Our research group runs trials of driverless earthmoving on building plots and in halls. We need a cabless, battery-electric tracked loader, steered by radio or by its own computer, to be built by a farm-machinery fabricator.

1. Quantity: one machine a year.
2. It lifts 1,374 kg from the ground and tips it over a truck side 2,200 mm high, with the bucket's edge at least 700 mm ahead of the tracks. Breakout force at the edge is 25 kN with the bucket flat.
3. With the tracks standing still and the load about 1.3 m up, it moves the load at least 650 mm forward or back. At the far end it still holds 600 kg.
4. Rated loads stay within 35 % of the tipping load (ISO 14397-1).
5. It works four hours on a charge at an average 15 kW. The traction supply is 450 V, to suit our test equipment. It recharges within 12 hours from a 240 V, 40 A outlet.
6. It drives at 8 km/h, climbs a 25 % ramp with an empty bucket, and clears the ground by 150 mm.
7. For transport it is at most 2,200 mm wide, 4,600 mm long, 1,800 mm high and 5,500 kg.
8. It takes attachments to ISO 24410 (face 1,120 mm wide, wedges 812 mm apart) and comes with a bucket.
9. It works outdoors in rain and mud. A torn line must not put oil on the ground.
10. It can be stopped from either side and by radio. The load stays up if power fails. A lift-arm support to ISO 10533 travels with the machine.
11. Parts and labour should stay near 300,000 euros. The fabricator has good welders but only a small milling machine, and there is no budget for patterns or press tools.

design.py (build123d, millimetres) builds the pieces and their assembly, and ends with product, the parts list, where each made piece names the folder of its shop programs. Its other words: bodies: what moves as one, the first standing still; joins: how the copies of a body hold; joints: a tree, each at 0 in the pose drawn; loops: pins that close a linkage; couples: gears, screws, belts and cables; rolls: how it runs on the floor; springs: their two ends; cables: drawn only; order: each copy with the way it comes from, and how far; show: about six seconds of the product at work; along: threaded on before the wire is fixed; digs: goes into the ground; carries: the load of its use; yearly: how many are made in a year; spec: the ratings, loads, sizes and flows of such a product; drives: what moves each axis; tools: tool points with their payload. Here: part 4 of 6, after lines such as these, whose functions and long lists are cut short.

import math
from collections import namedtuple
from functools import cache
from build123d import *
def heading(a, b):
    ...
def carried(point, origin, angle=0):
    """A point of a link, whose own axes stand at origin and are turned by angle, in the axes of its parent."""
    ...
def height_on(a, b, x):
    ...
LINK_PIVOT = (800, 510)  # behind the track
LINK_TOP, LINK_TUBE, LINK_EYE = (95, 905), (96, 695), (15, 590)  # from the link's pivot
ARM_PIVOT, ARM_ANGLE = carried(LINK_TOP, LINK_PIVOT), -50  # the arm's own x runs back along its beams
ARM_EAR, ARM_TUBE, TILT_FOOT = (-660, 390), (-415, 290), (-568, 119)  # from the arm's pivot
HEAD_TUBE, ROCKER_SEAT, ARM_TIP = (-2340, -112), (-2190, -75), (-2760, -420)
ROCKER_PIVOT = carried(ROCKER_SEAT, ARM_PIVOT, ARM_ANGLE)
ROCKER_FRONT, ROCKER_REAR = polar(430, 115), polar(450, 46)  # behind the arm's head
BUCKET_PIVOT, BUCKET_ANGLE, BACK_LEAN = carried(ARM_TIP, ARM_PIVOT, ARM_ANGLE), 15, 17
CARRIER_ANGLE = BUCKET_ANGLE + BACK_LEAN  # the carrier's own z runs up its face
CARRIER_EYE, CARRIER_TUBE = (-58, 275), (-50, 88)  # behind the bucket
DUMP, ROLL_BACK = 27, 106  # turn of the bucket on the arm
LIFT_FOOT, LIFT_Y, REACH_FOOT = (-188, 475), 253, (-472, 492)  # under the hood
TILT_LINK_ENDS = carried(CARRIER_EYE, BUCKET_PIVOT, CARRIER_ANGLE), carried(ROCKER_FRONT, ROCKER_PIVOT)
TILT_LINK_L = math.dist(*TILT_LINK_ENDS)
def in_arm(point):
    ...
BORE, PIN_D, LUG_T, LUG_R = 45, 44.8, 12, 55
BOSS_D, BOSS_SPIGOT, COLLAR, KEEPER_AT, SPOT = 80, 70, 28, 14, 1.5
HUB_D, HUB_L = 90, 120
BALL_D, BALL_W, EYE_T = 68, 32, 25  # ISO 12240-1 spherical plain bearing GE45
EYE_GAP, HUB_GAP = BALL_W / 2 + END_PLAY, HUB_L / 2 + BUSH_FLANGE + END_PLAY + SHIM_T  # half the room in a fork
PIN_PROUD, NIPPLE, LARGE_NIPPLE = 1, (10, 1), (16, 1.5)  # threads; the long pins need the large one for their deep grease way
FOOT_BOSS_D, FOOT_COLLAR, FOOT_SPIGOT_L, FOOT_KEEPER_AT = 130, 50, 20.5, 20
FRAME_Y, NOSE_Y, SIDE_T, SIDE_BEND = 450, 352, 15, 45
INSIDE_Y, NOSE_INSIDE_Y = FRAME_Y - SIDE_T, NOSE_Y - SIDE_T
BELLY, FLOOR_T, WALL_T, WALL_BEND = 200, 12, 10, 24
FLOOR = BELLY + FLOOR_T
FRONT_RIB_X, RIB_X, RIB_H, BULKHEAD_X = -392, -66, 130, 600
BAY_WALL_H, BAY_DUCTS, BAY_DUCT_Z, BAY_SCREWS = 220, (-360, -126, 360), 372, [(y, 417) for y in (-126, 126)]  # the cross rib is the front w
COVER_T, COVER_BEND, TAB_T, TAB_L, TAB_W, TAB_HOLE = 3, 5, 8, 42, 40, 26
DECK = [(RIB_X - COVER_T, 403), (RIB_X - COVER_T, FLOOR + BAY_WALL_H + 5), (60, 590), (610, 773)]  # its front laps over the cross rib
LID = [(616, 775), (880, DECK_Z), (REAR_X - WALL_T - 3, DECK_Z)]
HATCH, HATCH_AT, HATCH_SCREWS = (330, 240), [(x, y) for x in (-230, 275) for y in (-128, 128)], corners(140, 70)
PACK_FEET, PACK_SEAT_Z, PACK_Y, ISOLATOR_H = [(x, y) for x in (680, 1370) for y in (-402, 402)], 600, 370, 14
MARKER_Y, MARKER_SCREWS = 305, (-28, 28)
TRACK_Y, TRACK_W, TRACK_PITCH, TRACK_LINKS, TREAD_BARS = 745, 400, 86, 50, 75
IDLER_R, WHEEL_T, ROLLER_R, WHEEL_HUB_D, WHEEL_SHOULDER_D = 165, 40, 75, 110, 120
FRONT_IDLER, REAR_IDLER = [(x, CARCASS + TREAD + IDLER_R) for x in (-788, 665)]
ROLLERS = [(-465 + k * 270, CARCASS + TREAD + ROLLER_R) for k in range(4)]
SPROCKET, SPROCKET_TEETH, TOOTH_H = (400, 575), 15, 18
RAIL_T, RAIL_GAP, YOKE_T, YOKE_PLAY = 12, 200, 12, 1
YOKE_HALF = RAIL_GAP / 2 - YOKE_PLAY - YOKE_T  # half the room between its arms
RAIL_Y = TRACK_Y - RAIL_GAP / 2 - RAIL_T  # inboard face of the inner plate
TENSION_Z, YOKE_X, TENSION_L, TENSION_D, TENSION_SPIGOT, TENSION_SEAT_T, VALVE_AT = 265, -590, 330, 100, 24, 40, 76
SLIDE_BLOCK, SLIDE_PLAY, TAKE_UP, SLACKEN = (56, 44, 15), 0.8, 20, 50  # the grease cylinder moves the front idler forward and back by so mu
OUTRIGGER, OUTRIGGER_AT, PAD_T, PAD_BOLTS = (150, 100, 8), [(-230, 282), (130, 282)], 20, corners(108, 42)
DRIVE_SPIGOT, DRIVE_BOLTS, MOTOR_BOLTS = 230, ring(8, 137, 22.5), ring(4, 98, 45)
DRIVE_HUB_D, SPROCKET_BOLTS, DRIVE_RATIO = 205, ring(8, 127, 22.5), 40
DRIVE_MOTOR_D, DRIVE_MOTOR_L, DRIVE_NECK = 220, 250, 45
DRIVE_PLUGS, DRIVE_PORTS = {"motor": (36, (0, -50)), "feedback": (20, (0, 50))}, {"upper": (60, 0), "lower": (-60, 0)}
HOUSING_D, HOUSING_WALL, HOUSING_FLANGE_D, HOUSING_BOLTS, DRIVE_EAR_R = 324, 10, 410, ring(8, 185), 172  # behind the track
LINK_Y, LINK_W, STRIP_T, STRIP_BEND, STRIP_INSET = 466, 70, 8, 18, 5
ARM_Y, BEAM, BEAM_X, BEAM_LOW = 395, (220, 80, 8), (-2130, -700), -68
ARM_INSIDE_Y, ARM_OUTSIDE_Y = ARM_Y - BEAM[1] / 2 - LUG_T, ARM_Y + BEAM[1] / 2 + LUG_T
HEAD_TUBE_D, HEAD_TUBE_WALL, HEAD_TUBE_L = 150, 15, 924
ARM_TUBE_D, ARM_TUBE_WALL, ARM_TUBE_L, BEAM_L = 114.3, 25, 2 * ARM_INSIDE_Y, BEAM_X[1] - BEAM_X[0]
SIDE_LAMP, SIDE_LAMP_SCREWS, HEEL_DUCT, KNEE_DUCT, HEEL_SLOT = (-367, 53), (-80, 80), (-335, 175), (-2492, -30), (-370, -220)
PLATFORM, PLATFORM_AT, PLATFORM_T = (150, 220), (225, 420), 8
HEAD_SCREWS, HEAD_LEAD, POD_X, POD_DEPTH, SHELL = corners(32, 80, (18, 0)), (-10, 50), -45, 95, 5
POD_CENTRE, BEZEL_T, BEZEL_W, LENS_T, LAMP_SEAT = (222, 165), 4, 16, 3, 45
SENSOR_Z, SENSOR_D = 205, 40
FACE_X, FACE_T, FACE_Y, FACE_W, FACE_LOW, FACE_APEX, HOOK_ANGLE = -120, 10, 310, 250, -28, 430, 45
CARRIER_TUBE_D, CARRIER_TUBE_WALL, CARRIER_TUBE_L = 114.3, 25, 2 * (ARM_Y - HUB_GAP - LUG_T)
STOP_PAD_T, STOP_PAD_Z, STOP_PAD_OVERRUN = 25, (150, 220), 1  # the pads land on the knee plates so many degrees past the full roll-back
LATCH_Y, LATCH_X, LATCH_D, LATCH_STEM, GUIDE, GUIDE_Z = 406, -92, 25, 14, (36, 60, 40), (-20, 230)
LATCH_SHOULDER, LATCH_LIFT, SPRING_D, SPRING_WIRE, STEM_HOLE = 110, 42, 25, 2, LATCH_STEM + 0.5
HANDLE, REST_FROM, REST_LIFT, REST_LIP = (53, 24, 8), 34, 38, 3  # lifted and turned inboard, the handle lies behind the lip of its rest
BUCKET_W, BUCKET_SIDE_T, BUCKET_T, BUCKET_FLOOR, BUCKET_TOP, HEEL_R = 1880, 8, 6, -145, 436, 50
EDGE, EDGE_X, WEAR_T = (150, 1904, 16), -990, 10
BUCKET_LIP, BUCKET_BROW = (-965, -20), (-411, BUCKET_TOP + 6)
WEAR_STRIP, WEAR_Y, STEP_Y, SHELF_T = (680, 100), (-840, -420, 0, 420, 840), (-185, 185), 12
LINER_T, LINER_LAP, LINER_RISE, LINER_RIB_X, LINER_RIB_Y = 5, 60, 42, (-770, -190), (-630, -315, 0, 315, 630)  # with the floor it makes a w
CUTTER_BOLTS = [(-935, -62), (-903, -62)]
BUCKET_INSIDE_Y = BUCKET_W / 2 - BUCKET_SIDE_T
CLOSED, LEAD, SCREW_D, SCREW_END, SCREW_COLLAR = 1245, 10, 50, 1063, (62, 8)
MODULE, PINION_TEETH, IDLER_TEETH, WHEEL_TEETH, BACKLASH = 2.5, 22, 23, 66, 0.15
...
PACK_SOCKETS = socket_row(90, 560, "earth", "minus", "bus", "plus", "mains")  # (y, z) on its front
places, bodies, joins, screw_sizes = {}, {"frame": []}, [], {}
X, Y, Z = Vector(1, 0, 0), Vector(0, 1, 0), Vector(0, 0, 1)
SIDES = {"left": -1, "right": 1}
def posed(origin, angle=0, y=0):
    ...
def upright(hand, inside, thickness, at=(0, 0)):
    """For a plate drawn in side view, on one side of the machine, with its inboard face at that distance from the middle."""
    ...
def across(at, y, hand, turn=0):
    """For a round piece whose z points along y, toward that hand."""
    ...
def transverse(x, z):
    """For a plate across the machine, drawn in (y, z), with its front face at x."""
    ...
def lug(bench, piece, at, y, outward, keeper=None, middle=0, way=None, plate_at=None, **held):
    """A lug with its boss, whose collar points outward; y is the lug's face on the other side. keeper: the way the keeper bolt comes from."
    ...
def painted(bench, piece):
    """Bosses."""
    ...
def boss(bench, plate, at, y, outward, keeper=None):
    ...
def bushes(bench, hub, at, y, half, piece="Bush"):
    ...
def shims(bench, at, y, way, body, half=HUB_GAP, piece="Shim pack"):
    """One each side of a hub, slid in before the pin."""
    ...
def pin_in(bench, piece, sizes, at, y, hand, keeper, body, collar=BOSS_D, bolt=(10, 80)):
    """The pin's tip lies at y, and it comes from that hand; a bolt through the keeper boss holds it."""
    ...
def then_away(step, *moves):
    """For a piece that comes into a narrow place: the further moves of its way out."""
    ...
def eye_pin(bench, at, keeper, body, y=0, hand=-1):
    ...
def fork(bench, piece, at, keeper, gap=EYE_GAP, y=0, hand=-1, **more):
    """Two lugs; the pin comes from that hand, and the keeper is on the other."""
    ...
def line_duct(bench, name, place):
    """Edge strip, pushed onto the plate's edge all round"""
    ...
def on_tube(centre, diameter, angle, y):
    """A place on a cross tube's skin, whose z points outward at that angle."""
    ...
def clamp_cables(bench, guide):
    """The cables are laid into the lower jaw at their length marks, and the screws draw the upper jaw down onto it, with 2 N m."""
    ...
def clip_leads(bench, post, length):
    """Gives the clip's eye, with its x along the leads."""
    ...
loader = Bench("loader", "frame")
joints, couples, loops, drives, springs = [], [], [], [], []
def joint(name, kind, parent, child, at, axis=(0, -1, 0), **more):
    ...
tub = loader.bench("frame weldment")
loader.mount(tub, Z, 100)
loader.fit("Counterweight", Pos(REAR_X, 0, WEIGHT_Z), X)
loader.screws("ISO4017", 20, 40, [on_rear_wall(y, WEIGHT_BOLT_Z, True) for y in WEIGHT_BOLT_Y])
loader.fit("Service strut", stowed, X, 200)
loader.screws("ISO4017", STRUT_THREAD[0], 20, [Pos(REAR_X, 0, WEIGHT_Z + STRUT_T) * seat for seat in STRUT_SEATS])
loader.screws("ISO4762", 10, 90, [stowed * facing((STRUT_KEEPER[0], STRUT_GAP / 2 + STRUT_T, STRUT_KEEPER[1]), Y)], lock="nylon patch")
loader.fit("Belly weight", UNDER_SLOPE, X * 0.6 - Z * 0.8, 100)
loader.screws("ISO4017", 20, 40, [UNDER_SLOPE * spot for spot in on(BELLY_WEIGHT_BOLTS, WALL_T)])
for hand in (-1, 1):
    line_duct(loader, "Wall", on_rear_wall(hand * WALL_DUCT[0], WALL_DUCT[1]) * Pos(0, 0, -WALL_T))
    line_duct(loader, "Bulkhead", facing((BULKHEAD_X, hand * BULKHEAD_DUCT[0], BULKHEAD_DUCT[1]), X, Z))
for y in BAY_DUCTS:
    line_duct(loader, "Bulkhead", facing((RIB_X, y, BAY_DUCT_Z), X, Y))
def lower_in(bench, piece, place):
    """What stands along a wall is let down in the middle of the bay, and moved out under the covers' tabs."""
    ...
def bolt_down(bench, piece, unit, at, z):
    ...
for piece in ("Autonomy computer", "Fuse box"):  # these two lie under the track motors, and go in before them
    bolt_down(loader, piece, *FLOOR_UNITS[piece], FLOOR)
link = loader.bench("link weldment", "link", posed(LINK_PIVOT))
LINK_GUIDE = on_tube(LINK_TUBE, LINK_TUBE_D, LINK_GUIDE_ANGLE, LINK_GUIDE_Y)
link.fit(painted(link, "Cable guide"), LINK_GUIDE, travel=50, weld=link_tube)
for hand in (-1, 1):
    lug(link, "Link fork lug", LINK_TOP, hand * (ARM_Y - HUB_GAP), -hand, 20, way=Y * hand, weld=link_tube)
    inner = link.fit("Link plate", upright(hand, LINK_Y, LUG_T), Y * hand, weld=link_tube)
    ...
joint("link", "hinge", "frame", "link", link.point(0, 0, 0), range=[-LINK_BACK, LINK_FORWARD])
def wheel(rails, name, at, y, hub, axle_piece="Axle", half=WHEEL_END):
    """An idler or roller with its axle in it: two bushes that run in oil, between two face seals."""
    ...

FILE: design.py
def undercarriage(side, hand):
    y, rails = hand * TRACK_Y, loader.bench(f"{side} undercarriage")
    inner = rails.fit("Inner track plate", upright(hand, RAIL_Y, RAIL_T))
    top = rails.fit("Track frame top", upright(hand, RAIL_Y + RAIL_T, RAIL_GAP), Y * hand, weld=inner)
    wall = rails.fit("Tensioner wall", Pos(0, y, 0) * transverse(TENSION_WALL_X, TENSION_Z), Y * hand, weld=inner)
    rails.fit("Outer track plate", upright(hand, RAIL_Y + RAIL_T + RAIL_GAP, RAIL_T), Y * hand, weld=[top, wall])
    for at in OUTRIGGER_AT:
        beam = rails.fit("Outrigger", across(at, hand * RAIL_Y, -hand), weld=inner)
        rails.fit("Outrigger pad", across(at, hand * (FRAME_Y + PAD_T), -hand), weld=beam)
    housing = rails.fit("Drive housing", across(SPROCKET, hand * RAIL_Y, -hand), weld=inner)
    rails.fit("Housing flange", across(SPROCKET, hand * (FRAME_Y + PAD_T), -hand), weld=housing)
    rails.fit("Tensioner", facing((YOKE_X + TENSION_SEAT_T, y, TENSION_Z), X, Y * hand), -X, 700)
    yoke = rails.bench(f"{side} yoke")
    back = yoke.fit("Yoke back", Pos(0, y, 0) * transverse(YOKE_X, TENSION_Z))
    for k in (-1, 1):
        yoke.fit("Yoke arm", Pos(0, y, 0) * upright(k, YOKE_HALF, YOKE_T, FRONT_IDLER), Y * k, weld=back)
    rails.mount(yoke, -X, 400)
    wheels = [(f"{side} front idler", FRONT_IDLER, y, "Front idler hub", "Front axle", FRONT_WHEEL_END), (f"{side} rear idler", REAR_IDLER, y, "Rear idler hub")]
    wheels += [(f"{side} roller {k}", at, y, "Roller") for k, at in enumerate(ROLLERS, 1)]
    tyres = {}
    for name, at, *more in wheels:
        unit, tyres[name] = wheel(rails, name, at, *more)
        rails.mount(unit, -Z, 350)
        if at == FRONT_IDLER:
            blocks = [across(at, y + k * (YOKE_HALF + YOKE_T), k) for k in (-1, 1)]
            rails.each("Slide block", blocks, 20)
            rails.screws("ISO4017", 20, 55, [block * Pos(0, 0, SLIDE_BLOCK[2]) for block in blocks])
        else:
            rails.screws("ISO4017", 20, 40, [across(at, y + k * (RAIL_GAP / 2 + RAIL_T), k) for k in (-1, 1)])
    drive = rails.bench(f"{side} track drive", at=across(SPROCKET, hand * (RAIL_Y + RAIL_T), hand, 90))
    hub, rotor = f"{side} sprocket", f"{side} drive rotor"
    reducer = [drive.copy("Reducer spindle", Location()), drive.copy("Reducer hub", Location(), hub), drive.copy("Reducer sun", Location(), rotor)]
    drive.put(reducer, Z, 100)
    motor = [drive.copy("Drive motor", Pos(0, 0, -DRIVE_NECK)), drive.copy("Drive rotor", Pos(0, 0, -DRIVE_NECK), rotor)]
    drive.put(motor, -Z, 100)
    drive.screws("ISO4762", 12, 40, on(MOTOR_BOLTS, -DRIVE_NECK - 16, True))
    sprocket = drive.fit("Sprocket", Pos(0, 0, SPROCKET_SEAT), body=hub)
    drive.screws("ISO4017", 16, 60, on(SPROCKET_BOLTS, SPROCKET_SEAT + WHEEL_T), hub)
    rails.mount(drive, Y * hand, 700)
    rails.screws("ISO4762", 16, 35, [across(carried(b, SPROCKET), hand * RAIL_Y, -hand) for b in DRIVE_BOLTS])
    loader.mount(rails, Y * hand, 400)
    loader.screws("ISO4017", 20, 35, [across(carried(b, at), hand * INSIDE_Y, -hand) for at in OUTRIGGER_AT for b in PAD_BOLTS], room=55)
    loader.screws("ISO4762", 16, 35, [across(carried(b, SPROCKET), hand * (FRAME_Y + PAD_T), hand) for b in HOUSING_BOLTS])
    track = loader.copy("Track", across((0, 0), y, -1))
    loader.steps.append({"put": [track], "in_place": "wound"})  # the endless track is hooked over the sprocket and levered onto the slackened front idler
    joint(hub, "hinge", "frame", hub, drive.point(0, 0, SPROCKET_SEAT))
    joint(rotor, "hinge", "frame", rotor, drive.point(0, 0, 0))
    couples.append({"follows": rotor, "drive": hub, "ratio": -DRIVE_RATIO, "between": reducer[:0:-1], "unit": True})
    couples.extend({"follows": name, "drive": hub, "between": [sprocket, tyre], "belt": track} for name, tyre in tyres.items() if "idler" in name)
    drives.append({"joint": hub, "by": motor, "rated": 2200, "peak": 5400, "speed": 750, "brake": True})
    sprockets[side], track_drives[side] = sprocket, drive


sprockets, track_drives = {}, {}
for side, hand in SIDES.items():
    undercarriage(side, hand)

# ---- Electrics: they lie in a bay that cross rib, deck and bulkhead close
for at in HATCH_AT:
    loader.fit("Belly plate", Pos(*at, BELLY - STRIP_T), -Z, 50)
    loader.screws("ISO7380", 10, 20, on([carried(s, at) for s in HATCH_SCREWS], BELLY - STRIP_T, True))
for piece in ("Safety controller", "Control battery"):
    bolt_down(loader, piece, *FLOOR_UNITS[piece], FLOOR)
loader.fit("Inclinometer", Pos(*INCLINOMETER_AT, FLOOR), travel=700)
loader.screws("ISO4762", 6, 16, on(INCLINOMETER_FEET, FLOOR + UNIT_FOOT), lock="nylon patch")
EARTH_LUGS = {name: Pos(*at, TRAY_Z if name == "tray" else FLOOR) * Rot(0, 0, 180) for name, at in EARTH_AT.items()}


def earth(bench, name):
    """A screw of its own, on bare metal."""
    lower_in(bench, "Earth lug", EARTH_LUGS[name])
    bench.screws("ISO4762", 6, 10, [EARTH_LUGS[name] * Pos(0, 0, 2)])


earth(loader, "strap")
earth(loader, "mains")
loader.each("Bobbin", on(TRAY_MOUNTS, FLOOR), 15)
tray = loader.bench("electronics tray")
tray.fit("Tray", Pos(0, 0, TRAY_Z - TRAY_T))
for piece, (unit, at) in zip(["Inverter"] * len(INVERTER_AT) + ["Charger", "Distribution unit"], TRAY_UNITS):
    bolt_down(tray, piece, unit, at, TRAY_Z)
earth(tray, "tray")
box = tray.bench("vehicle controller", at=Pos(*CONTROLLER_AT, TRAY_Z))
box.fit("Controller case", Location())
BOARD_Z, LID_Z = BOX_FLOOR + BOARD_POST, BOX[2]
box.each("Board spacer", on(BOARD_SCREWS, BOARD_Z - BOARD_POST), 10)
box.fit("Controller board", Pos(0, 0, BOARD_Z) * Rot(0, 0, 180))
box.screws("ISO4762", 3, 6, on(BOARD_SCREWS, BOARD_Z + BOARD_T))
box.fit("Lid seal", Pos(0, 0, LID_Z - SEAL_GROOVE[1] + SEAL_CORD / 2), travel=20)
box.fit("Controller lid", Pos(0, 0, LID_Z))
box.screws("ISO4762", 4, 12, on(BOX_LID_SCREWS, LID_Z + BOX_LID_T))
box.each("Cable gland", on(BOX_GLANDS.values(), LID_Z + BOX_LID_T), 12)
box.fit("Vent", Pos(*BOX_VENT, LID_Z + BOX_LID_T), travel=12)
tray.mount(box, Z, 200)
tray.screws("ISO4762", 6, 16, on([carried(foot, CONTROLLER_AT) for foot in BOX_FEET], TRAY_Z + UNIT_FOOT))
loader.mount(tray, Z, 700)
loader.screws("ISO7380", 8, 16, on(TRAY_MOUNTS, TRAY_Z))
loader.each("Isolator", on(PACK_FEET, PACK_SEAT_Z), 30)
loader.fit("Battery pack", Location(), Z, 250)
loader.screws("ISO4017", 12, 50, on(PACK_FEET, PACK_SEAT_Z + ISOLATOR_H + 14))
core = on_rear_wall(0, RADIATOR_Z)
loader.fit("Radiator", core)
loader.screws("ISO4762", 6, 16, [core * spot for spot in on(RADIATOR_SCREWS, UNIT_FOOT)])
for y in FAN_Y:
    loader.fit("Fan", core * Pos(y, 0, RADIATOR[2]))
    loader.screws("ISO4762", 4, 16, [core * Pos(y, 0, RADIATOR[2]) * spot for spot in on(FAN_SCREWS, 6)])
for piece, at in (("Coolant pump", PUMP_AT), ("Coolant tank", TANK_AT)):
    loader.fit(piece, on_rear_wall(*at))
    loader.screws("ISO4762", 6, 16, [on_rear_wall(*at) * spot for spot in on(WALL_UNIT_SCREWS, UNIT_FOOT)])
for hand in (-1, 1):
    loader.fit("Radio antenna", on_rear_wall(hand * RADIO_AT[0], RADIO_AT[1], True), travel=30)
    loader.fit("Antenna nut", on_rear_wall(hand * RADIO_AT[0], RADIO_AT[1]), travel=20)
for place in MARKER_PLACES:
    loader.fit("Marker lamp", place, travel=30)
    loader.screws("ISO4762", 6, 16, [place * Pos(x, 0, 6) for x in MARKER_SCREWS], lock="nylon patch")

loader.mount(link, Z, 900)
for hand in (-1, 1):
    shims(loader, LINK_PIVOT, hand * (LINK_Y + LINK_W / 2), X, "frame", FOOT_GAP, "Link shim pack")
    pin_in(loader, "Link pivot pin", FOOT_PIN, LINK_PIVOT, hand * (INSIDE_Y - FOOT_COLLAR - PIN_PROUD), hand, 90, "frame", FOOT_BOSS_D, (16, 130))


# ---- Covers
def cover(piece, tabs, way, fittings=(), grille=None, guide=None, travel=100):
    sheet = loader.bench(piece.lower() + " with its fittings")
    skin = sheet.fit(piece, Location())
    if grille:
        sheet.fit("Tail grille", grille, -Z, 50, weld=skin)
    if guide:
        sheet.fit(painted(sheet, "Cable guide"), guide, travel=50, weld=skin)
    for parts, place in fittings:
        sheet.put([sheet.copy(part, place * at) for part, at in parts], (place * Pos(Z)).position - place.position, 30)
        sheet.screws("ISO4762", 6, 12, [place * spot for spot in on(PUCK_SCREWS, -COVER_T, True)], lock="nylon patch")
    loader.mount(sheet, way, travel) if fittings else loader.put(sheet.steps[0]["put"], way, travel)
    loader.screws("ISO7380", 8, 12, [tab * Pos(0, 0, COVER_T) for tab in tabs])


STOP_FACE = facing((STOP_BOX[0] / 2, 0, STOP_BOX[2] / 2), X)
STOP_PARTS = [("Stop box", Location()), ("Stop collar", STOP_FACE), ("Stop button", STOP_FACE)]
cover("Deck", DECK_TABS + BAY_SCREW_PLACES, Z)
line_duct(loader, "Deck", over(*DECK[2:], *DECK_DUCT, -COVER_T) * Rot(0, 0, 90))
LID_GUIDE = over(*LID[:2], *LID_GUIDE_AT) * Rot(0, 0, LID_GUIDE_ANGLE)
cover("Battery cover", LID_TABS, Z, [(STOP_PARTS, place) for place in STOP_PLACES], guide=LID_GUIDE, travel=60)
then_away(loader.steps[-1 - len(LID_TABS)], [-150, 0, 0], [0, 0, 40], [-1100, 0, 0])
TAIL_UNITS = [*[("Antenna", place) for place in GNSS_PLACES], ("Radar", RADAR_PLACE), ("Key switch", KEY_PLACE), ("Service socket", SERVICE_PLACE)]

cover("Tail cover", TAIL_TABS, X, [([(piece, Location())], place) for piece, place in TAIL_UNITS], on_panel(*TAIL_SKIN[:2], 0))


# ---- Actuators: servo motor, 3 : 1 spur gears, ball screw. The three on the frame have the long motor, and a guard over it.
# The gear pocket is packed with grease, and the case's three joint faces and its dowel hole are closed with flange sealant.
def actuator(name, parent, foot, head, swing, y=0, guard=True):
    """Builds one between two pins; gives its bench, which also holds how far its rod stands out."""
    angle, out = heading(foot, head), math.dist(foot, head) - CLOSED
    unit = loader.bench(f"{name} actuator", f"{name} barrel", posed(foot, angle, y) * facing((0, 0, 0), X, Z))
    rod_body, screw_body, idler_body, rotor_body = (f"{name} {part}" for part in ("rod", "screw", "idler", "rotor"))
    case = unit.fit("Gear case", Location())
    rings = [unit.copy("Thrust outer ring", Pos(0, 0, THRUST_Z), press=case), unit.copy("Thrust inner ring", Pos(0, 0, THRUST_Z), screw_body)]
    unit.put(rings, Z, 70)
    spindle = [unit.copy("Ball screw", Location(), screw_body, press=rings[1]), unit.copy("Ball nut", Pos(0, 0, NUT_Z + out), rod_body)]
    ram = unit.bench(f"{name} ram", rod_body, Pos(0, 0, NUT_Z + NUT_L + out))
    carrier = ram.fit("Nut carrier", Location())
    pipe = ram.fit("Actuator rod", Pos(0, 0, CARRIER_L - ROD_SOCKET), weld=carrier)
    ram.fit("Rod plug", Pos(0, 0, CARRIER_L - ROD_SOCKET + ROD_L + PLUG_COLLAR), weld=pipe)
    sleeve = unit.bench(f"{name} barrel weldment")
    flange = sleeve.fit("Barrel flange", Pos(0, 0, FLANGE_Z))
    barrel = sleeve.fit("Barrel", Pos(0, 0, BARREL_Z), weld=flange)
    gland = sleeve.fit("Gland", Pos(0, 0, GLAND_Z), weld=barrel)
    sleeve.fit("Rod guide", Pos(0, 0, GLAND_END - SCRAPER_W - 42), travel=60, press=gland)
    sleeve.fit("Rod scraper", Pos(0, 0, GLAND_END - SCRAPER_W), travel=20, press=gland)
    stop, stop_z = gland, GLAND_Z - GLAND_SPIGOT - STOP_TUBE_L.get(name, 0)
    if name in STOP_TUBE_L:
        stop = sleeve.fit(f"{name.title()} stop tube", Pos(0, 0, stop_z), -Z, 900, glue=gland)
    sleeve.fit("Stroke buffer", Pos(0, 0, stop_z - BUFFER_T), -Z, 900, glue=stop)
    retainer = unit.fit("Bearing retainer", Pos(0, 0, CASE_TOP))
    unit.fit("Stroke buffer", Pos(0, 0, FLANGE_Z + SPIGOT), glue=retainer)
    unit.put(spindle, Z, 170)
    for seat, way in zip(NUT_KEY_SEATS, (X, -X)):
        unit.fit("Nut key", Pos(0, 0, NUT_Z + out) * seat, way, 20, rod_body)
    unit.mount(ram, Z, 900)  # screwed onto the nut's nose with thread lock
    unit.mount(sleeve, Z, 1800)
    unit.screws("ISO4762", 10, 80, on(BARREL_SCREWS, FLANGE_Z + FLANGE_T))
    eye = unit.bench(f"{name} rod end", rod_body, Pos(0, 0, CLOSED + out))  # it is set square to its pin, and locked there by the nut
    eye.fit("Rod end", Location())
    eye.fit("Jam nut", Pos(0, 0, -ROD_END_STAND), -Z, 80)
    unit.mount(eye, Z, 60)
    unit.fit("Breather", Pos(0, 0, FLANGE_Z) * BREATHER_SEAT, travel=12)
    unit.fit("Grease nipple", Pos(0, 0, BARREL_Z) * NUT_NIPPLE, travel=12)
    unit.fit("Screw key", KEY_SEAT, travel=8, body=screw_body, press=spindle[0])
    then_away(unit.steps[-1], unit.way(-Z * 100))
    wheel_gear = unit.fit("Screw gear", Pos(0, 0, GEAR_Z), -Z, 80, screw_body)
    unit.fit("Lock nut", Pos(0, 0, GEAR_Z) * Rot(180, 0, 0), travel=30, body=screw_body)
    servo = unit.bench(f"{name} servo", at=Pos(MOTOR_X, 0, MOTOR_Z))
    kind, meshed = "Long servo" if guard else "Servo", Rot(0, 0, 180 / PINION_TEETH)
    motor = [servo.copy(f"{kind} motor", Location()), servo.copy(f"{kind} rotor", meshed, rotor_body)]
    servo.put(motor, Z, 50)
    pinion = servo.fit("Motor pinion", Pos(0, 0, GEAR_Z - MOTOR_Z) * meshed, -Z, 40, rotor_body, press=motor[1])  # shrunk on
    unit.mount(servo, Z, 80)
    unit.screws("ISO4762", 10, 35, on(SERVO_SCREWS, MOTOR_Z + 16))
    unit.fit("Idler axle", Pos(IDLER_X, 0, POCKET_Z + AXLE_SEAT_DEPTH - 1 - AXLE_L), -Z, 100, press=case)
    unit.fit("Case dowel", Pos(*CASE_DOWEL, CASE_Z + DOWEL_DEPTH - 2 - 28), -Z, 30, press=case)
    idler = unit.bench(f"{name} idler gear", idler_body, Pos(IDLER_X, 0, GEAR_Z))
    idler_gear = idler.fit("Idler gear", Location())
    idler.fit("Needle bearing", Location(), travel=40, press=idler_gear)
    unit.mount(idler, -Z, 80)
    end = unit.bench(f"{name} end plate")
    plate = end.fit("End plate", Pos(0, 0, END_Z))
    foot_eye = end.fit("Foot eye", Pos(0, EYE_T / 2, 0) * Location(Plane.XZ), -Z, weld=plate)
    end.fit("Spherical bearing", Location(Plane.XZ), press=foot_eye)
    unit.mount(end, -Z, 60)
    unit.screws("ISO4762", 12, 45, on(END_SCREWS, END_Z, True))
    if guard:
        unit.each("Guard post", [spot * Pos(0, 0, -GUARD_T - POST_L) for spot in GUARD_SCREWS[:2]], 20)
        unit.fit("Guard stay", Location(), Z, 100)
        unit.screws("ISO4762", 6, 16, on(GUARD_STAY_SCREWS, MOTOR_Z + LONG_SERVO_L + GUARD_STAY_T))
        unit.fit("Actuator guard", Location(), X, 150)
        unit.screws("ISO7380", 8, 12, GUARD_SCREWS)
    along = unit.way(Z)
    joint(f"{name} swing", "hinge", parent, unit.body, unit.point(0, 0, 0), range=swing)
    joint(name, "slide", unit.body, rod_body, unit.point(0, 0, GLAND_END), along)
    for body, x in ((screw_body, 0), (idler_body, IDLER_X), (rotor_body, MOTOR_X)):
        joint(body, "hinge", unit.body, body, unit.point(x, 0, GEAR_Z), along)
    couples.append({"follows": screw_body, "drive": name, "ratio": -360 / LEAD, "between": spindle, "unit": True})
    couples.append({"follows": idler_body, "drive": screw_body, "ratio": -WHEEL_TEETH / IDLER_TEETH, "between": [idler_gear, wheel_gear]})
    couples.append({"follows": rotor_body, "drive": idler_body, "ratio": -IDLER_TEETH / PINION_TEETH, "between": [pinion, idler_gear]})
    unit.motor, unit.out, unit.head, unit.slide = motor, out, unit.point(0, 0, CLOSED + out), joints[-4]
    return unit


REACH_HEAD, LIFT_HEAD, TILT_HEAD = carried(LINK_EYE, LINK_PIVOT), in_arm(ARM_EAR), carried(ROCKER_REAR, ROCKER_PIVOT)
reach = actuator("reach", "frame", REACH_FOOT, REACH_HEAD, [-8, 3])
loader.mount(reach, Z, 400)
loader.steps[-1]["turn"] = {"at": reach.point(0, 0, 0), "axis": [0, -1, 0], "angle": 20}
eye_pin(loader, REACH_FOOT, 122, "frame")
then_away(loader.steps[-3], [0, -45, 0], [80, 0, 0], [0, 0, 700])
eye_pin(loader, REACH_HEAD, 130, "link")
lifts = {}
for side, hand in SIDES.items():
    lifts[hand] = actuator(f"{side} lift", "frame", LIFT_FOOT, LIFT_HEAD, [-12, 26], hand * LIFT_Y)
    loader.mount(lifts[hand], Z, 500)
    eye_pin(loader, LIFT_FOOT, 170, "frame", hand * LIFT_Y, hand)
    then_away(loader.steps[-3], [-150, 0, 0], [0, -hand * 100, 0], [-80, 0, 0], [0, 0, 700])
    then_away(loader.steps[-2], [0, -hand * 75, 0], [0, 0, 700])
loader.fit("Hood", Location(), -X, 400)
loader.screws("ISO7380", 8, 12, [place * Pos(0, 0, COVER_T) for place in HOOD_FACE_PLACES + NOSE_TABS + HOOD_TABS])

# ---- Arm: two beams between knee and heel plates, on two cross tubes
arm = loader.bench("arm weldment", "arm", posed(ARM_PIVOT, ARM_ANGLE))
arm_tube = arm.fit("Arm tube", across(ARM_TUBE, -ARM_INSIDE_Y, 1))
fork(arm, "Tilt foot lug", TILT_FOOT, -60, weld=arm_tube)
for hand in (-1, 1):
    lug(arm, "Lift lug", ARM_EAR, hand * (LIFT_Y - EYE_GAP - COLLAR - LUG_T), hand, 100, weld=arm_tube)
ARM_GUIDE = on_tube(ARM_TUBE, ARM_TUBE_D, ARM_GUIDE_ANGLE, ARM_GUIDE_Y)
arm.fit("Cable guide", ARM_GUIDE, travel=50, weld=arm_tube)
head_tube = None
for side, hand in SIDES.items():
    beam_set = arm.bench(f"{side} arm beam")
    middle, between = hand * ARM_Y, upright(hand, ARM_Y - BEAM[1] / 2, BEAM[1])
    beam = beam_set.fit("Arm beam", facing((BEAM_X[0], middle, BEAM_LOW + BEAM[0] / 2), X, Z))
    knee = beam_set.fit("Knee plate", upright(hand, ARM_INSIDE_Y, LUG_T), Y * -hand, weld=beam)
    heel = beam_set.fit("Inner heel plate", upright(hand, ARM_INSIDE_Y, LUG_T), Y * -hand, weld=beam)
    hubs = [beam_set.fit("Pivot hub", across(at, middle, hand), weld=plate) for at, plate in ((ARM_TIP, knee), ((0, 0), heel))]
    leg = [beam_set.fit("Leg top strip", between, Y * hand, weld=knee), beam_set.fit("Leg under strip", on_panel(*LEG_UNDER, 0, middle), Y * hand, weld=knee)]
    root = [beam_set.fit("Heel top strip", between, Y * hand, weld=heel), beam_set.fit("Heel under strip", Pos(0, middle, BEAM_LOW), Y * hand, weld=[heel, beam])]
    outer_knee = beam_set.fit("Knee plate", upright(hand, ARM_OUTSIDE_Y - LUG_T, LUG_T), Y * hand, weld=[beam, hubs[0], *leg])
    beam_set.fit("Outer heel plate", upright(hand, ARM_OUTSIDE_Y - LUG_T, LUG_T), Y * hand, weld=[beam, hubs[1], *root])
    beam_set.fit("Pin sleeve", across(ARM_EAR, hand * (LIFT_Y + EYE_GAP), hand), weld=heel)
    arm.mount(beam_set, Y * hand, 300)
    joins.append([heel, arm_tube, "weld"])
    if head_tube is None:
        head_tube = arm.fit("Head tube", across(HEAD_TUBE, -HEAD_TUBE_L / 2, 1))
        fork(arm, "Rocker lug", ROCKER_SEAT, 0, HUB_GAP, way=Y, weld=head_tube)
    joins.extend([plate, head_tube, "weld"] for plate in (knee, outer_knee))
HEEL_POST = across(HEEL_CLIP, ARM_INSIDE_Y, -1, HEEL_CLIP_ANGLE)
AXIS_POST_ANGLE = heading(HEAD_TUBE, ROCKER_SEAT) - math.degrees(math.asin(CLIP_REACH / math.dist(HEAD_TUBE, ROCKER_SEAT)))
AXIS_POST = on_tube(HEAD_TUBE, HEAD_TUBE_D, AXIS_POST_ANGLE, AXIS_CLIP_Y) * Rot(0, 0, 90)
arm.fit("Clip post", HEEL_POST, travel=30, weld=heel)
arm.fit("Long clip post", AXIS_POST, travel=30, weld=head_tube)
for k, hand in enumerate((-1, 1)):
    for n, at in enumerate((ARM_TIP, (0, 0)), 1):
        bushes(arm, f"Pivot hub-{2 * k + n}", at, hand * ARM_Y, HUB_L / 2)
    lamp = across(SIDE_LAMP, hand * ARM_OUTSIDE_Y, hand)
    arm.fit("Side lamp", lamp, travel=30)
    arm.screws("ISO7380", 6, 16, [lamp * Pos(x, 0, 5) for x in SIDE_LAMP_SCREWS], lock="nylon patch")
    line_duct(arm, "Heel", across(HEEL_DUCT, hand * ARM_INSIDE_Y, hand))
line_duct(arm, "Knee", across(KNEE_DUCT, ARM_INSIDE_Y, 1, -ARM_ANGLE))
line_duct(arm, "Slot", Pos(sum(HEEL_SLOT) / 2, ARM_Y, BEAM_LOW))
loader.mount(arm, X * 0.8 + Z * 0.6, 400)
for hand in (-1, 1):
    shims(loader, ARM_PIVOT, hand * ARM_Y, X, "link")
    pin_in(loader, "Arm pin", ARM_PIN, ARM_PIVOT, hand * (ARM_Y - HUB_GAP - FORK_WALL), hand, 20, "link")
    pin_in(loader, "Ear pin", EAR_PIN, LIFT_HEAD, hand * (LIFT_Y - EYE_GAP - FORK_WALL), hand, 100 + ARM_ANGLE, "arm")
joint("arm", "hinge", "link", "arm", arm.point(0, 0, 0), range=[-45, 98])  # with a load the controller keeps it above -20, where the reach drive stays within its rating
tilt = actuator("tilt", "arm", in_arm(TILT_FOOT), TILT_HEAD, [-1, 7], guard=False)
loader.mount(tilt, X * 0.28 + Z * 0.96, 400)
eye_pin(loader, in_arm(TILT_FOOT), -60 + ARM_ANGLE, "arm")
then_away(loader.steps[-3], [0, -40, 0], [-1500, 0, 0])
then_away(loader.steps[-2], [0, 70, 0], [-1500, 0, 0])

# ---- Rocker with the lamp head
rocker = loader.bench("rocker weldment", "rocker", posed(ROCKER_PIVOT))
rocker_hub = rocker.fit("Pivot hub", across((0, 0), 0, 1))
cheek_plates = [rocker.fit("Rocker plate", upright(hand, EYE_GAP, LUG_T), Y * hand, weld=rocker_hub) for hand in (-1, 1)]
for plate, hand in zip(cheek_plates, (-1, 1)):
    for at, keeper in ((ROCKER_FRONT, 90), (ROCKER_REAR, 0)):
        boss(rocker, plate, at, hand * (EYE_GAP + LUG_T), hand, keeper if hand > 0 else None)
rocker.fit("Lamp platform", posed(PLATFORM_AT), weld=cheek_plates)
ROCKER_CLIP_ANGLE = heading((0, 0), (PLATFORM_AT[0] + HEAD_LEAD[0], PLATFORM_AT[1]))
ROCKER_POST = across((0, 0), EYE_GAP + LUG_T, 1, ROCKER_CLIP_ANGLE) * Pos(ROCKER_CLIP_R, -CLIP_REACH, 0)
rocker.fit("Clip post", ROCKER_POST, travel=30, weld=cheek_plates[1])
bushes(rocker, rocker_hub, (0, 0), 0, HUB_L / 2)
line_duct(rocker, "Platform", posed(PLATFORM_AT) * Pos(*HEAD_LEAD))
head = rocker.bench("lamp head", at=posed(PLATFORM_AT) * Pos(0, 0, PLATFORM_T))
for side, hand in SIDES.items():
    pod = head.bench(f"{side} lamp")
    shell = pod.fit(f"{side.title()} lamp shell", Location())
    bezel_spots, lamp_spots = [on_pod(hand * y, z) for y, z in BEZEL_SCREWS], [on_pod(hand * y, z, POD_X + LAMP_SEAT) for y, z in LAMP_SCREWS]
    pod.each("Insert M4", bezel_spots + lamp_spots, 10, press=shell)  # the inserts are melted in
    pod.each("Insert M6", on([at for at in HEAD_SCREWS if at[1] * hand > 0], 0, True), 15, press=shell)
    pod.fit("Head lamp", on_pod(hand * POD_CENTRE[0], POD_CENTRE[1], POD_X + LAMP_SEAT), travel=60)
    pod.screws("ISO4762", 4, 12, [spot * Pos(0, 0, 4) for spot in lamp_spots], lock="nylon patch")
    for piece, front, thickness in (("Lamp lens", POD_X - LENS_T, LENS_T), ("Lamp bezel", POD_X - LENS_T - BEZEL_T, BEZEL_T)):
        pod.fit(piece, facing((front + thickness * (hand < 0), 0, 0), X * hand, Y * hand), -X, 30)
    pod.screws("ISO7380", 4, 16, [spot * Pos(0, 0, LENS_T + BEZEL_T) for spot in bezel_spots], lock="nylon patch")
    head.mount(pod, Y * hand, 100)
    if hand < 0:
        head.fit("Camera", on_pod(0, SENSOR_Z), Y, 60)
rocker.mount(head, Z, 100)
rocker.screws("ISO4762", 6, 20, [posed(PLATFORM_AT) * spot for spot in on(HEAD_SCREWS, 0, True)])
loader.mount(rocker, X * 0.28 + Z * 0.96, 500)
shims(loader, ROCKER_PIVOT, 0, -Z, "arm")
pin_in(loader, "Hub pin", HUB_PIN, ROCKER_PIVOT, HUB_PIN.length / 2, -1, ARM_ANGLE, "arm")
joint("rocker", "hinge", "arm", "rocker", rocker.point(0, 0, 0), range=[-63, 12])
eye_pin(loader, TILT_HEAD, 0, "rocker")

# ---- The arm's cables are laid on the machine, and made fast at both ends of each service loop
link.steps = arm.steps = rocker.steps = loader.steps
clamp_cables(loader, LID_GUIDE)
for clamp_step in loader.steps[-3 - len(CLAMP_SCREWS):]:
    then_away(clamp_step, [0, 0, 120], [-250, 0, 0], [0, 900, 0])
clamp_cables(link, LINK_GUIDE)
clamp_cables(arm, ARM_GUIDE)
HEEL_EYE = clip_leads(arm, HEEL_POST, CLIP_POST_L)
AXIS_EYE = clip_leads(arm, AXIS_POST, LONG_CLIP_POST_L)
ROCKER_EYE = clip_leads(rocker, ROCKER_POST, CLIP_POST_L)

# ---- Carrier and tilt link
carrier = loader.bench("carrier weldment", "carrier", posed(BUCKET_PIVOT, CARRIER_ANGLE))
carrier_tube = carrier.fit("Carrier tube", across(CARRIER_TUBE, -CARRIER_TUBE_L / 2, 1))
fork(carrier, "Carrier lug", CARRIER_EYE, 60, weld=carrier_tube)
for side, hand in SIDES.items():
    wing = carrier.bench(f"{side} carrier wing")
    face = wing.fit("Carrier plate", upright(hand, FACE_Y, FACE_W))
    for piece, z in zip(("Lower latch guide", "Upper latch guide"), GUIDE_Z):
        wing.fit(piece, Pos(LATCH_X, hand * LATCH_Y, z), X, weld=face)
    wing.fit("Latch rest", upright(hand, LATCH_Y - REST_FROM - LUG_T, LUG_T), X, weld=face)
    ribs = fork(wing, "Carrier rib", (0, 0), 0, HUB_GAP, hand * ARM_Y, hand, weld=face)
    wing.fit("Stop pad", upright(hand, ARM_Y + HUB_GAP - STOP_PAD_T, STOP_PAD_T), X, weld=[face, ribs[hand > 0]])
    carrier.mount(wing, Y * hand, 200)
    joins.append([ribs[hand < 0], carrier_tube, "weld"])
loader.mount(carrier, -X, 300)
for hand in (-1, 1):
    shims(loader, BUCKET_PIVOT, hand * ARM_Y, X, "carrier")
    pin_in(loader, "Hub pin", HUB_PIN, BUCKET_PIVOT, hand * (ARM_Y - HUB_PIN.length / 2), hand, CARRIER_ANGLE, "carrier")
joint("bucket", "hinge", "arm", "carrier", carrier.point(0, 0, 0), range=[-ROLL_BACK, DUMP])
strut = loader.bench("tilt link with bearings", "tilt link", posed(TILT_LINK_ENDS[0], heading(*TILT_LINK_ENDS)))
bar = strut.fit("Tilt link", upright(-1, -EYE_T / 2, EYE_T))
strut.each("Spherical bearing", [across((x, 0), 0, -1) for x in (0, TILT_LINK_L)], 40, press=bar)
loader.mount(strut, Z, 300)
eye_pin(loader, TILT_LINK_ENDS[0], 60 + CARRIER_ANGLE, "carrier")
eye_pin(loader, TILT_LINK_ENDS[1], 90, "rocker")
joint("tilt link", "hinge", "rocker", "tilt link", strut.point(TILT_LINK_L, 0, 0), range=[-6, 65])

# ---- Bucket: it hooks over the carrier's top edges and swings in; two sprung wedges drop through its shelves.
bucket = loader.bench("bucket weldment", "carrier", posed(BUCKET_PIVOT, BUCKET_ANGLE))
shell = bucket.fit("Bucket shell", upright(-1, -BUCKET_INSIDE_Y, 0))
brow = bucket.fit("Bucket brow", upright(-1, -BUCKET_INSIDE_Y, 0), -X, weld=shell)
edge = bucket.fit("Cutting edge", Pos(EDGE_X, 0, BUCKET_FLOOR - WEAR_T), -X, weld=shell)
liner_ribs = [bucket.fit("Liner rib", upright(1, y - BUCKET_T / 2, BUCKET_T), Z, 100, weld=shell) for y in LINER_RIB_Y]
liner = bucket.fit("Bucket liner", Location(), (Z - X / 2).normalized(), weld=[shell, edge, *liner_ribs])
for hand in (-1, 1):
    cheek = bucket.fit("Bucket side", upright(hand, BUCKET_INSIDE_Y, BUCKET_SIDE_T), Y * hand, weld=[shell, brow, edge, liner])
    bucket.fit("Side bar", upright(hand, BUCKET_INSIDE_Y - STRIP_T, STRIP_T), Y * -hand, weld=cheek)
    bucket.fit("Corner cutter", upright(hand, BUCKET_W / 2, LUG_T), Y * hand, weld=[cheek, edge])
    bucket.screws("ISO4017", 12, 35, [across(at, hand * (BUCKET_W / 2 + LUG_T), hand) for at in CUTTER_BOLTS])
    bucket.each("Cutter nut", [across(at, hand * BUCKET_INSIDE_Y, -hand) for at in CUTTER_BOLTS], 20)
for y in WEAR_Y:
    bucket.fit("Wear strip", Pos(EDGE_X + EDGE[0] + WEAR_STRIP[0] / 2, y, BUCKET_FLOOR - WEAR_T), -Z, weld=[shell, edge])
for y in STEP_Y:
    bucket.fit("Bucket step", Pos(0, y, 0) * transverse(BUCKET_BROW[0] + 14 - BUCKET_T, BUCKET_TOP - 30), -X, weld=brow)
coupling = Rot(0, -BACK_LEAN, 0)
for hand in (-1, 1):
    roots = {k: coupling * Pos(FACE_X, hand * (FACE_Y + FACE_W / 2) + k * FACE_W / 2, FACE_APEX) for k in (-1, 1)}
    props = [bucket.fit("Lip cheek", root * cheek_plane(k).location, X, weld=shell) for k, root in roots.items()]
    bucket.fit("Bucket lip", coupling * upright(hand, FACE_Y + (FACE_W - LIP_W) / 2, LIP_W, (FACE_X, FACE_APEX)), X, weld=[shell, *props])
    bucket.fit("Bucket shelf", coupling * Pos(LATCH_X, hand * LATCH_Y, FACE_LOW - SHELF_T - 1), X, weld=shell)
loader.mount(bucket, -X * 0.5 + Z * 0.866, 200)
loader.steps[-1]["turn"] = {"at": carrier.point(HOOK_CENTRE[0], 0, HOOK_CENTRE[1]), "axis": [0, 1, 0], "angle": 12}
latches = loader.bench("latches", "carrier", posed(BUCKET_PIVOT, CARRIER_ANGLE))
latches.steps = loader.steps
for side, hand in SIDES.items():
    spot, body = Pos(LATCH_X, hand * LATCH_Y, 0), f"{side} latch"
    spring = latches.fit("Latch spring", spot * Pos(0, 0, LATCH_SHOULDER), X, 60)
    latches.fit("Latch wedge", spot, -Z, 360, body)
    latches.fit("Latch handle", spot * Pos(0, 0, LATCH_TOP), travel=28, body=body)
    latches.fit("Latch knob", spot * Pos(0, 0, LATCH_TOP + HANDLE[2]), travel=20, body=body)
    then_away(latches.steps[-1], latches.way(X * 200))
    joint(body, "slide", "carrier", body, latches.point(LATCH_X, hand * LATCH_Y, 0), latches.way(Z), range=[0, LATCH_LIFT])
    springs.append({"copy": spring, "from": ["carrier", latches.point(LATCH_X, hand * LATCH_Y, GUIDE_Z[1])], "to": [body, latches.point(LATCH_X, hand * LATCH_Y, LATCH_SHOULDER)]})

loops += [{"between": [unit.slide["moves"], body], "at": unit.head, "axis": [0, -1, 0]} for unit, body in ((reach, "link"), (lifts[-1], "arm"), (lifts[1], "arm"), (tilt, "rocker"))]
loops.append({"between": ["tilt link", "carrier"], "at": strut.point(0, 0, 0), "axis": [0, -1, 0]})


# 450 V, 300 A: battery pack (400 A fuse, service disconnect) -> two 50 mm2 cables -> distribution unit (two contactors, precharge, branch fuses, insulation monitor).
# 450 V, 65 A each: distribution unit -> 16 mm2 pairs -> six inverters and the charger. Each inverter feeds one motor by a screened power cable
#   (16 mm2 to the track motors, 120 A peak; 6 mm2 to the servos, 60 A peak), and its brake, thermistor and resolver or encoder by a feedback cable. Outside the frame both run in conduit.
#   The servos' encoders count 4096 turns by gears, with no battery; a full stroke is 212, so each rod's place is known at switch-on.
# 240 V, 32 A: charge inlet on the pack -> charger. The inlet's earth has its own screw in the floor; a strap earths the tray, which stands on rubber.
# 24 V, 40 A: the charger's converter -> control battery (40 A fuse) -> 6 mm2 pair -> fuse box, whose main relay the key switch closes; with the key off nothing draws current.
#   Each load has a fuse and a pair of its own, 28 A in all: vehicle controller 9 A (fuse 15) for lamps, fans, pump and contactor coils; computer with camera and radar 3 A (5);
#   safety controller with inclinometer 1 A (3); six inverters 2.5 A each (5) for logic and brake. The tenth fuse (3) is the key switch's.
#   The service socket feeds the box from outside: with no 450 V the inverters can then lift the brakes, to tow the machine or to let the arm down against the shorted windings.
# CAN: computer and safety controller -> vehicle controller -> six inverters in a chain; battery and charger are stubs. Camera and radar have their own lines to the computer.
# Stop circuit: both stop buttons (two channels each) and the radio stop -> safety controller. It has the inverters ramp down (category 1, 0.15 g at most),
#   then breaks the contactor coils and their torque-off line; the brakes then close.
#   The arm's four cables are PUR-sheathed robot cables. In the loops the two thin leads share a woven abrasion sleeve, which the clips squeeze onto them; it is left out
cables = []
POWER, SIGNAL, HOSE, EARTH = "#ff6a1b plastic", "black plastic", "black rubber", "#9cc010 plastic"
LINK_LOOP = [((860, 305, 895), (1, -0.1, 0.5)), ((936, 250, 982), (0.2, -1, 1))]  # it curls sideways off the battery cover, and unrolls as the link leans back
ARM_LOOP, LEAD_LOOP = ((-55, 126, 118), (-0.65, 0, 1)), ((-28, 220, 60), (-1, 0.7, 1))  # on the arm; they bow round its axis, and curl up as it comes down


def cable(d, finish, *stations):
    """Each station is (body, point, direction); without a direction the cable runs on smoothly."""
    points = [Vector(s[1]) for s in stations]
    ways = [Vector(s[2]) if len(s) > 2 else (points[k + 1] - points[k]).normalized() + (points[k] - points[k - 1]).normalized() for k, s in enumerate(stations)]
    cables.append({"d": d, "finish": finish, "through": [[s[0], [round(c, 1) for c in p], [round(c, 3) for c in w.normalized()]] for s, p, w in zip(stations, points, ways)]})


def fixed(*stations):
    return [("frame", *s) if isinstance(s[0], tuple) else ("frame", s) for s in stations]


def riding(bench, *stations):
    return [(bench.body, bench.point(*s[0]), bench.way(s[1])) if isinstance(s[0], tuple) else (bench.body, bench.point(*s)) for s in stations]


def entered(station):
    return (*station[:2], -Vector(station[2]))


def outlets(unit, at, z=TRAY_Z):
    """Where a cable or hose leaves each socket or barb."""
    return {name: ("frame", (*carried(spot, at), z + unit.height + SOCKET_H), Z) for name, spot in (unit.sockets | unit.ports).items()}


def wire(d, finish, a, b, *between):
    """From one outlet to another: by way of these points, or else in an arch."""
    middle = (Vector(a[1]) + Vector(b[1])) / 2
    top = max(a[1][2], b[1][2]) + min(0.5 * math.dist(a[1][:2], b[1][:2]), 40 + 4 * d)
    cable(d, finish, a, *fixed(*between or [(middle.X, middle.Y, top)]), entered(b))


inverters = {name: outlets(INVERTER, at) for name, at in INVERTER_AT.items()}
distributor, charger = outlets(DISTRIBUTOR, DISTRIBUTOR_AT), outlets(CHARGER, CHARGER_AT)
safety, computer, small_battery, fuse_box = [outlets(unit, at, FLOOR) for unit, at in FLOOR_UNITS.values()]

controller = {name: ("frame", (*carried(spot, CONTROLLER_AT), TRAY_Z + LID_Z + BOX_LID_T + 22), Z) for name, spot in BOX_GLANDS.items()}
plugs = {name: [(-x - hand * k * PLUG_PITCH, hand * PLUG_Y) for k in range(PLUG_POLES[name])] for row, hand in ((POWER_PLUGS, 1), (SIGNAL_PLUGS, -1)) for name, x in row.items()}
for name, spot in BOX_GLANDS.items():  # behind its gland each cable is stripped, and its cores run on to a plug of the board
    inside, = riding(box, ((*spot, LID_Z - 3), -Z))
    cable(6, SIGNAL, entered(controller[name]), inside)
    for x, y in plugs[name if name in plugs else "lamps" if "marker" in name else "fans" if "fan" in name else "bus"]:
        cable(2, SIGNAL, inside, *riding(box, ((spot[0] + x) / 2, (spot[1] + y) / 2, BOARD_Z + 19), ((x, y, BOARD_Z + BOARD_T), -Z)))
pack = {name: ("frame", (PACK[0][0] - 12, y, z), -X) for name, (y, z) in PACK_SOCKETS.items()}
earths = {name: ("frame", tuple((lug * Pos(28, 0, 4.5)).position), -X) for name, lug in EARTH_LUGS.items()}

for pole in ("minus", "plus"):
    cable(16, POWER, pack[pole], entered(distributor[pole]))
for name, inverter in inverters.items():
    wire(14, POWER, distributor[name], inverter["supply"])
wire(12, POWER, distributor["charger"], charger["supply"])
wire(16, POWER, pack["mains"], charger["mains"], (440, 120, 540))
wire(8, EARTH, pack["earth"], earths["mains"], (575, -120, 545), (570, 200, 500), (545, 335, 380), (510, 385, 255))
wire(8, EARTH, earths["tray"], earths["strap"], (488, -332, 240))
wire(9, SIGNAL, charger["24 V"], small_battery["charge"], (190, 90, 460), (110, 300, 480))
wire(9, SIGNAL, small_battery["load"], fuse_box["battery"], (250, 385, 440))
wire(7, SIGNAL, fuse_box["controller"], controller["supply"], (290, 340, 415), (120, 170, 470))
wire(6, SIGNAL, fuse_box["safety"], safety["24 V"], (340, 300, 440), (250, 0, 510), (150, -300, 440))
wire(6, SIGNAL, fuse_box["computer"], computer["24 V"], (385, 310, 430), (378, 0, 520), (375, -310, 430))
for name, inverter in inverters.items():
    x, y = INVERTER_AT[name]
    start = fuse_box[name][1][0]
    wire(6, SIGNAL, fuse_box[name], inverter["24 V"], ((3 * start + x) / 4, 310, 420), *[((start + 3 * x) / 4, -60, 500)] * (y < 0))
wire(6, SIGNAL, ("frame", (*INCLINOMETER_AT, FLOOR + INCLINOMETER_H + SOCKET_H), Z), safety["inclinometer"])
wire(7, SIGNAL, controller["charger"], charger["bus"])
wire(7, SIGNAL, controller["computer"], computer["bus"], (100, -110, 450), (290, -330, 420))
wire(7, SIGNAL, controller["safety"], safety["bus"], (45, -150, 450), (50, -310, 430))
wire(7, SIGNAL, controller["coils"], distributor["coils"], (200, 60, 470), (460, 20, 490))
wire(7, SIGNAL, safety["contactors"], distributor["safety"], (130, -305, 430), (400, -50, 500))
wire(7, SIGNAL, pack["bus"], controller["battery"], (150, 20, 510))
left_row, right_row = [[inverters[name] for name in row] for row in (MOTORS[:3], MOTORS[3:])]
wire(7, SIGNAL, controller["inverters"], left_row[0]["bus ahead"])
for row in (left_row, right_row):
    for a, b in zip(row, row[1:]):
        wire(7, SIGNAL, a["bus behind"], b["bus ahead"])
wire(7, SIGNAL, left_row[-1]["bus behind"], right_row[-1]["bus behind"], (520, -110, 510), (520, 180, 510))
wire(7, SIGNAL, right_row[0]["bus ahead"], safety["torque off"], (35, 170, 450), (25, -280, 440))


def on_track_motor(side, spot):
    return riding(track_drives[side], ((*spot, -DRIVE_NECK - DRIVE_MOTOR_L - SOCKET_H), -Z))[0]


for side in SIDES:
    for d, finish, name in ((20, POWER, "motor"), (9, SIGNAL, "feedback")):
        cable(d, finish, inverters[f"{side} track"][name], entered(on_track_motor(side, DRIVE_PLUGS[name][1])))


def out_of_bay(y):
    return (RIB_X + LUG_T / 2, y, BAY_DUCT_Z), -X


def to_servo(unit, hand, power):
    """Past the gear case, up between barrel and motor on that side, and round into the plug."""
    x, y, plug = (72, hand * 72, SERVO_PLUGS[hand < 0]) if power else (42, hand * 64, SERVO_PLUGS[hand > 0])
    top = MOTOR_Z + LONG_SERVO_L + SOCKET_H
    return riding(unit, ((x, hand * (CASE_HALF + 22), 190), Z), ((x, y, 380), Z), ((x, y, top + 10), Z), ((x + plug[0]) / 2, (y + plug[1]) / 2, top + 10 + math.dist((x, y), plug) / 2), ((*plug, top), -Z))


for side, hand in SIDES.items():
    unit, inverter, y = lifts[hand], inverters[f"{side} lift"], hand * BAY_DUCTS[-1]
    cable(SERVO_POWER, POWER, inverter["motor"], *fixed((95, hand * 255, 490), (100, hand * 360, 420), out_of_bay(y + hand * 12), (-215, hand * 360, 420)), *to_servo(unit, -hand, True))
    cable(SERVO_FEEDBACK, POWER, inverter["feedback"], *fixed((45, hand * 275, 435), out_of_bay(y - hand * 18), ((LIFT_FOOT[0], hand * 360, LIFT_FOOT[1]), Z)), *to_servo(unit, -hand, False))
cable(SERVO_POWER, POWER, inverters["reach"]["motor"], *fixed((160, -200, 480), (40, -150, 415), out_of_bay(BAY_DUCTS[1] - 6), (-370, -128, 400), (-455, -122, 510)), *to_servo(reach, 1, True))
cable(SERVO_FEEDBACK, POWER, inverters["reach"]["feedback"], *fixed((190, -180, 470), (40, -115, 410), out_of_bay(BAY_DUCTS[1] + 20), (-350, -115, 420), (-420, -118, 505)), *to_servo(reach, 1, False))


def gripped(bench, eye, width):
    """Straight through a clamp or clip, along the eye's x."""
    ends = [(eye * Pos(x, 0, 0)).position for x in (-width / 2, width / 2)]
    return riding(bench, *[(tuple(end), ends[1] - ends[0]) for end in ends])


def in_clamp(bench, guide, d):
    return gripped(bench, guide * Pos(0, LANES[d], STRIP_T + CLAMP[2]), CLAMP[0])


def in_clip(bench, eye, shift):
    return gripped(bench, eye * Pos(0, shift, 0), CLIP_W)


def hanging_free(bench, d, *stations):
    """The lie of one cable in a service loop."""
    return riding(bench, *[((x, y + LANES[d], z), way) for (x, y, z), way in stations])


def up_the_link(d):
    """Through the deck to the clamp on the battery cover, and in a service loop to the clamp on the link's tube."""
    lane = DECK_DUCT[1] + LANES[d]
    through_deck = (DECK_DUCT[0], lane, height_on(*DECK[2:], DECK_DUCT[0]))
    return [*fixed((510, lane, 640), (through_deck, (0.3, 0, 1))), *in_clamp(loader, LID_GUIDE, d), *hanging_free(loader, d, *LINK_LOOP), *in_clamp(link, LINK_GUIDE, d)]


TILT_LOOP = MOTOR_Z + SERVO_L + SOCKET_H
for k, (d, name, plug) in enumerate(((SERVO_POWER, "motor", SERVO_PLUGS[1]), (SERVO_FEEDBACK, "feedback", SERVO_PLUGS[0]))):
    past_tilt_foot = riding(arm, (-680, 150 + LANES[d], 122))
    loop = riding(tilt, ((45, -100 - 26 * k, 365), Z), ((45, -85 - 20 * k, TILT_LOOP + 170 - 30 * k), Z), (105, -25 - 30 * k, TILT_LOOP + 260 - 50 * k), ((plug[0] + 25, plug[1], TILT_LOOP + 170 - 40 * k), -Z), ((*plug, TILT_LOOP), -Z))
    cable(d, POWER, inverters["tilt"][name], *fixed((330, 172 + 26 * k, 500)), *up_the_link(d), *hanging_free(arm, d, ARM_LOOP), *in_clamp(arm, ARM_GUIDE, d), *past_tilt_foot, *loop)


# Lamps, in a chain, and camera: their leads enter the right heel by its slot, and run inside the beam
def into_heel(d, shift):
    """In a service loop from the link's clamp to the clip on the heel, and round the heel's edge."""
    slot_x = sum(HEEL_SLOT) / 2 - 30 - shift
    round_edge = riding(arm, (-295 - shift, 312, -50), (-315 - shift, 350, -125), ((slot_x, ARM_Y, BEAM_LOW), (-0.1, 0, 1)), (-350 - shift, ARM_Y - 10, 20))
    return [*hanging_free(arm, d, LEAD_LOOP), *in_clip(arm, HEEL_EYE, -shift), *round_edge]


def to_head(shift):
    """Out of the knee to the clip on the rocker's axis, and in a service loop to the clip on the rocker: the loop swings with it, and keeps its length."""
    beam = riding(arm, ((-480, ARM_Y, 50 + shift), -X), ((-2300, ARM_Y, 50 + shift), -X), (-2440, ARM_Y, 10 + shift),
                  *[((KNEE_DUCT[0], ARM_INSIDE_Y + y, KNEE_DUCT[1] + shift), -Y) for y in (16, -10)], (-2430, 285, shift - 10), (-2250, 325, shift - 42))
    neck = [((HEAD_LEAD[0] + shift, HEAD_LEAD[1], z), Z) for z in (-PLATFORM_T - 14, 40)]
    return beam + backwards(in_clip(arm, AXIS_EYE, shift)) + in_clip(rocker, ROCKER_EYE, shift) + riding(head, *neck)


def to_head_lamp(hand):
    return riding(head, (POD_X + 72, hand * 90, 135), (POD_X + 78, hand * 180, 160), *[((POD_X + LAMP_SEAT + x, hand * POD_CENTRE[0], POD_CENTRE[1]), -X) for x in (10, 0)])


def backwards(stations):
    return [entered(station) if len(station) > 2 else station for station in stations[::-1]]


LAMP_SHIFT, CAMERA_SHIFT = (LAMP_LEAD - CLIP_D) / 2, (CLIP_D - CAMERA_LEAD) / 2
FROM_SIDE_LAMP = riding(arm, ((SIDE_LAMP[0], ARM_OUTSIDE_Y, SIDE_LAMP[1]), -Y), ((SIDE_LAMP[0], ARM_OUTSIDE_Y - 20, SIDE_LAMP[1]), -Y))
cable(LAMP_LEAD, SIGNAL, controller["lamps"], *fixed((140, 120, 480), (400, 222, 540)), *up_the_link(LAMP_LEAD), *into_heel(LAMP_LEAD, LAMP_SHIFT), *backwards(FROM_SIDE_LAMP))
CONDUIT_ENDS = {hand: riding(arm, ((HEEL_DUCT[0], hand * (ARM_INSIDE_Y + 20), HEEL_DUCT[1]), -Y))[0] for hand in (-1, 1)}  # the lead to the left side lamp crosses in conduit
cable(6, SIGNAL, *FROM_SIDE_LAMP, *riding(arm, (-350, ARM_Y, 115)), CONDUIT_ENDS[1])
cable(20, POWER, CONDUIT_ENDS[1], *riding(arm, (HEEL_DUCT[0] + 12, 0, HEEL_DUCT[1] - 30)), CONDUIT_ENDS[-1])
cable(6, SIGNAL, CONDUIT_ENDS[-1], *riding(arm, (-350, -ARM_Y, 115), *[((SIDE_LAMP[0], y, SIDE_LAMP[1]), -Y) for y in (20 - ARM_OUTSIDE_Y, -ARM_OUTSIDE_Y)]))
cable(LAMP_LEAD, SIGNAL, *FROM_SIDE_LAMP, *to_head(LAMP_SHIFT), *riding(head, (POD_X + 45, 60, 100)), *to_head_lamp(1))
cable(5, SIGNAL, *backwards(to_head_lamp(1)), *to_head_lamp(-1))
cable(CAMERA_LEAD, SIGNAL, computer["camera"], *fixed((330, -290, 440), (420, 150, 560)), *up_the_link(CAMERA_LEAD), *into_heel(CAMERA_LEAD, CAMERA_SHIFT), *to_head(CAMERA_SHIFT),
      *riding(head, ((POD_X + 74, 0, 178), Z), ((POD_X + 50, 0, SENSOR_Z), -X), ((POD_X + 40, 0, SENSOR_Z), -X)))
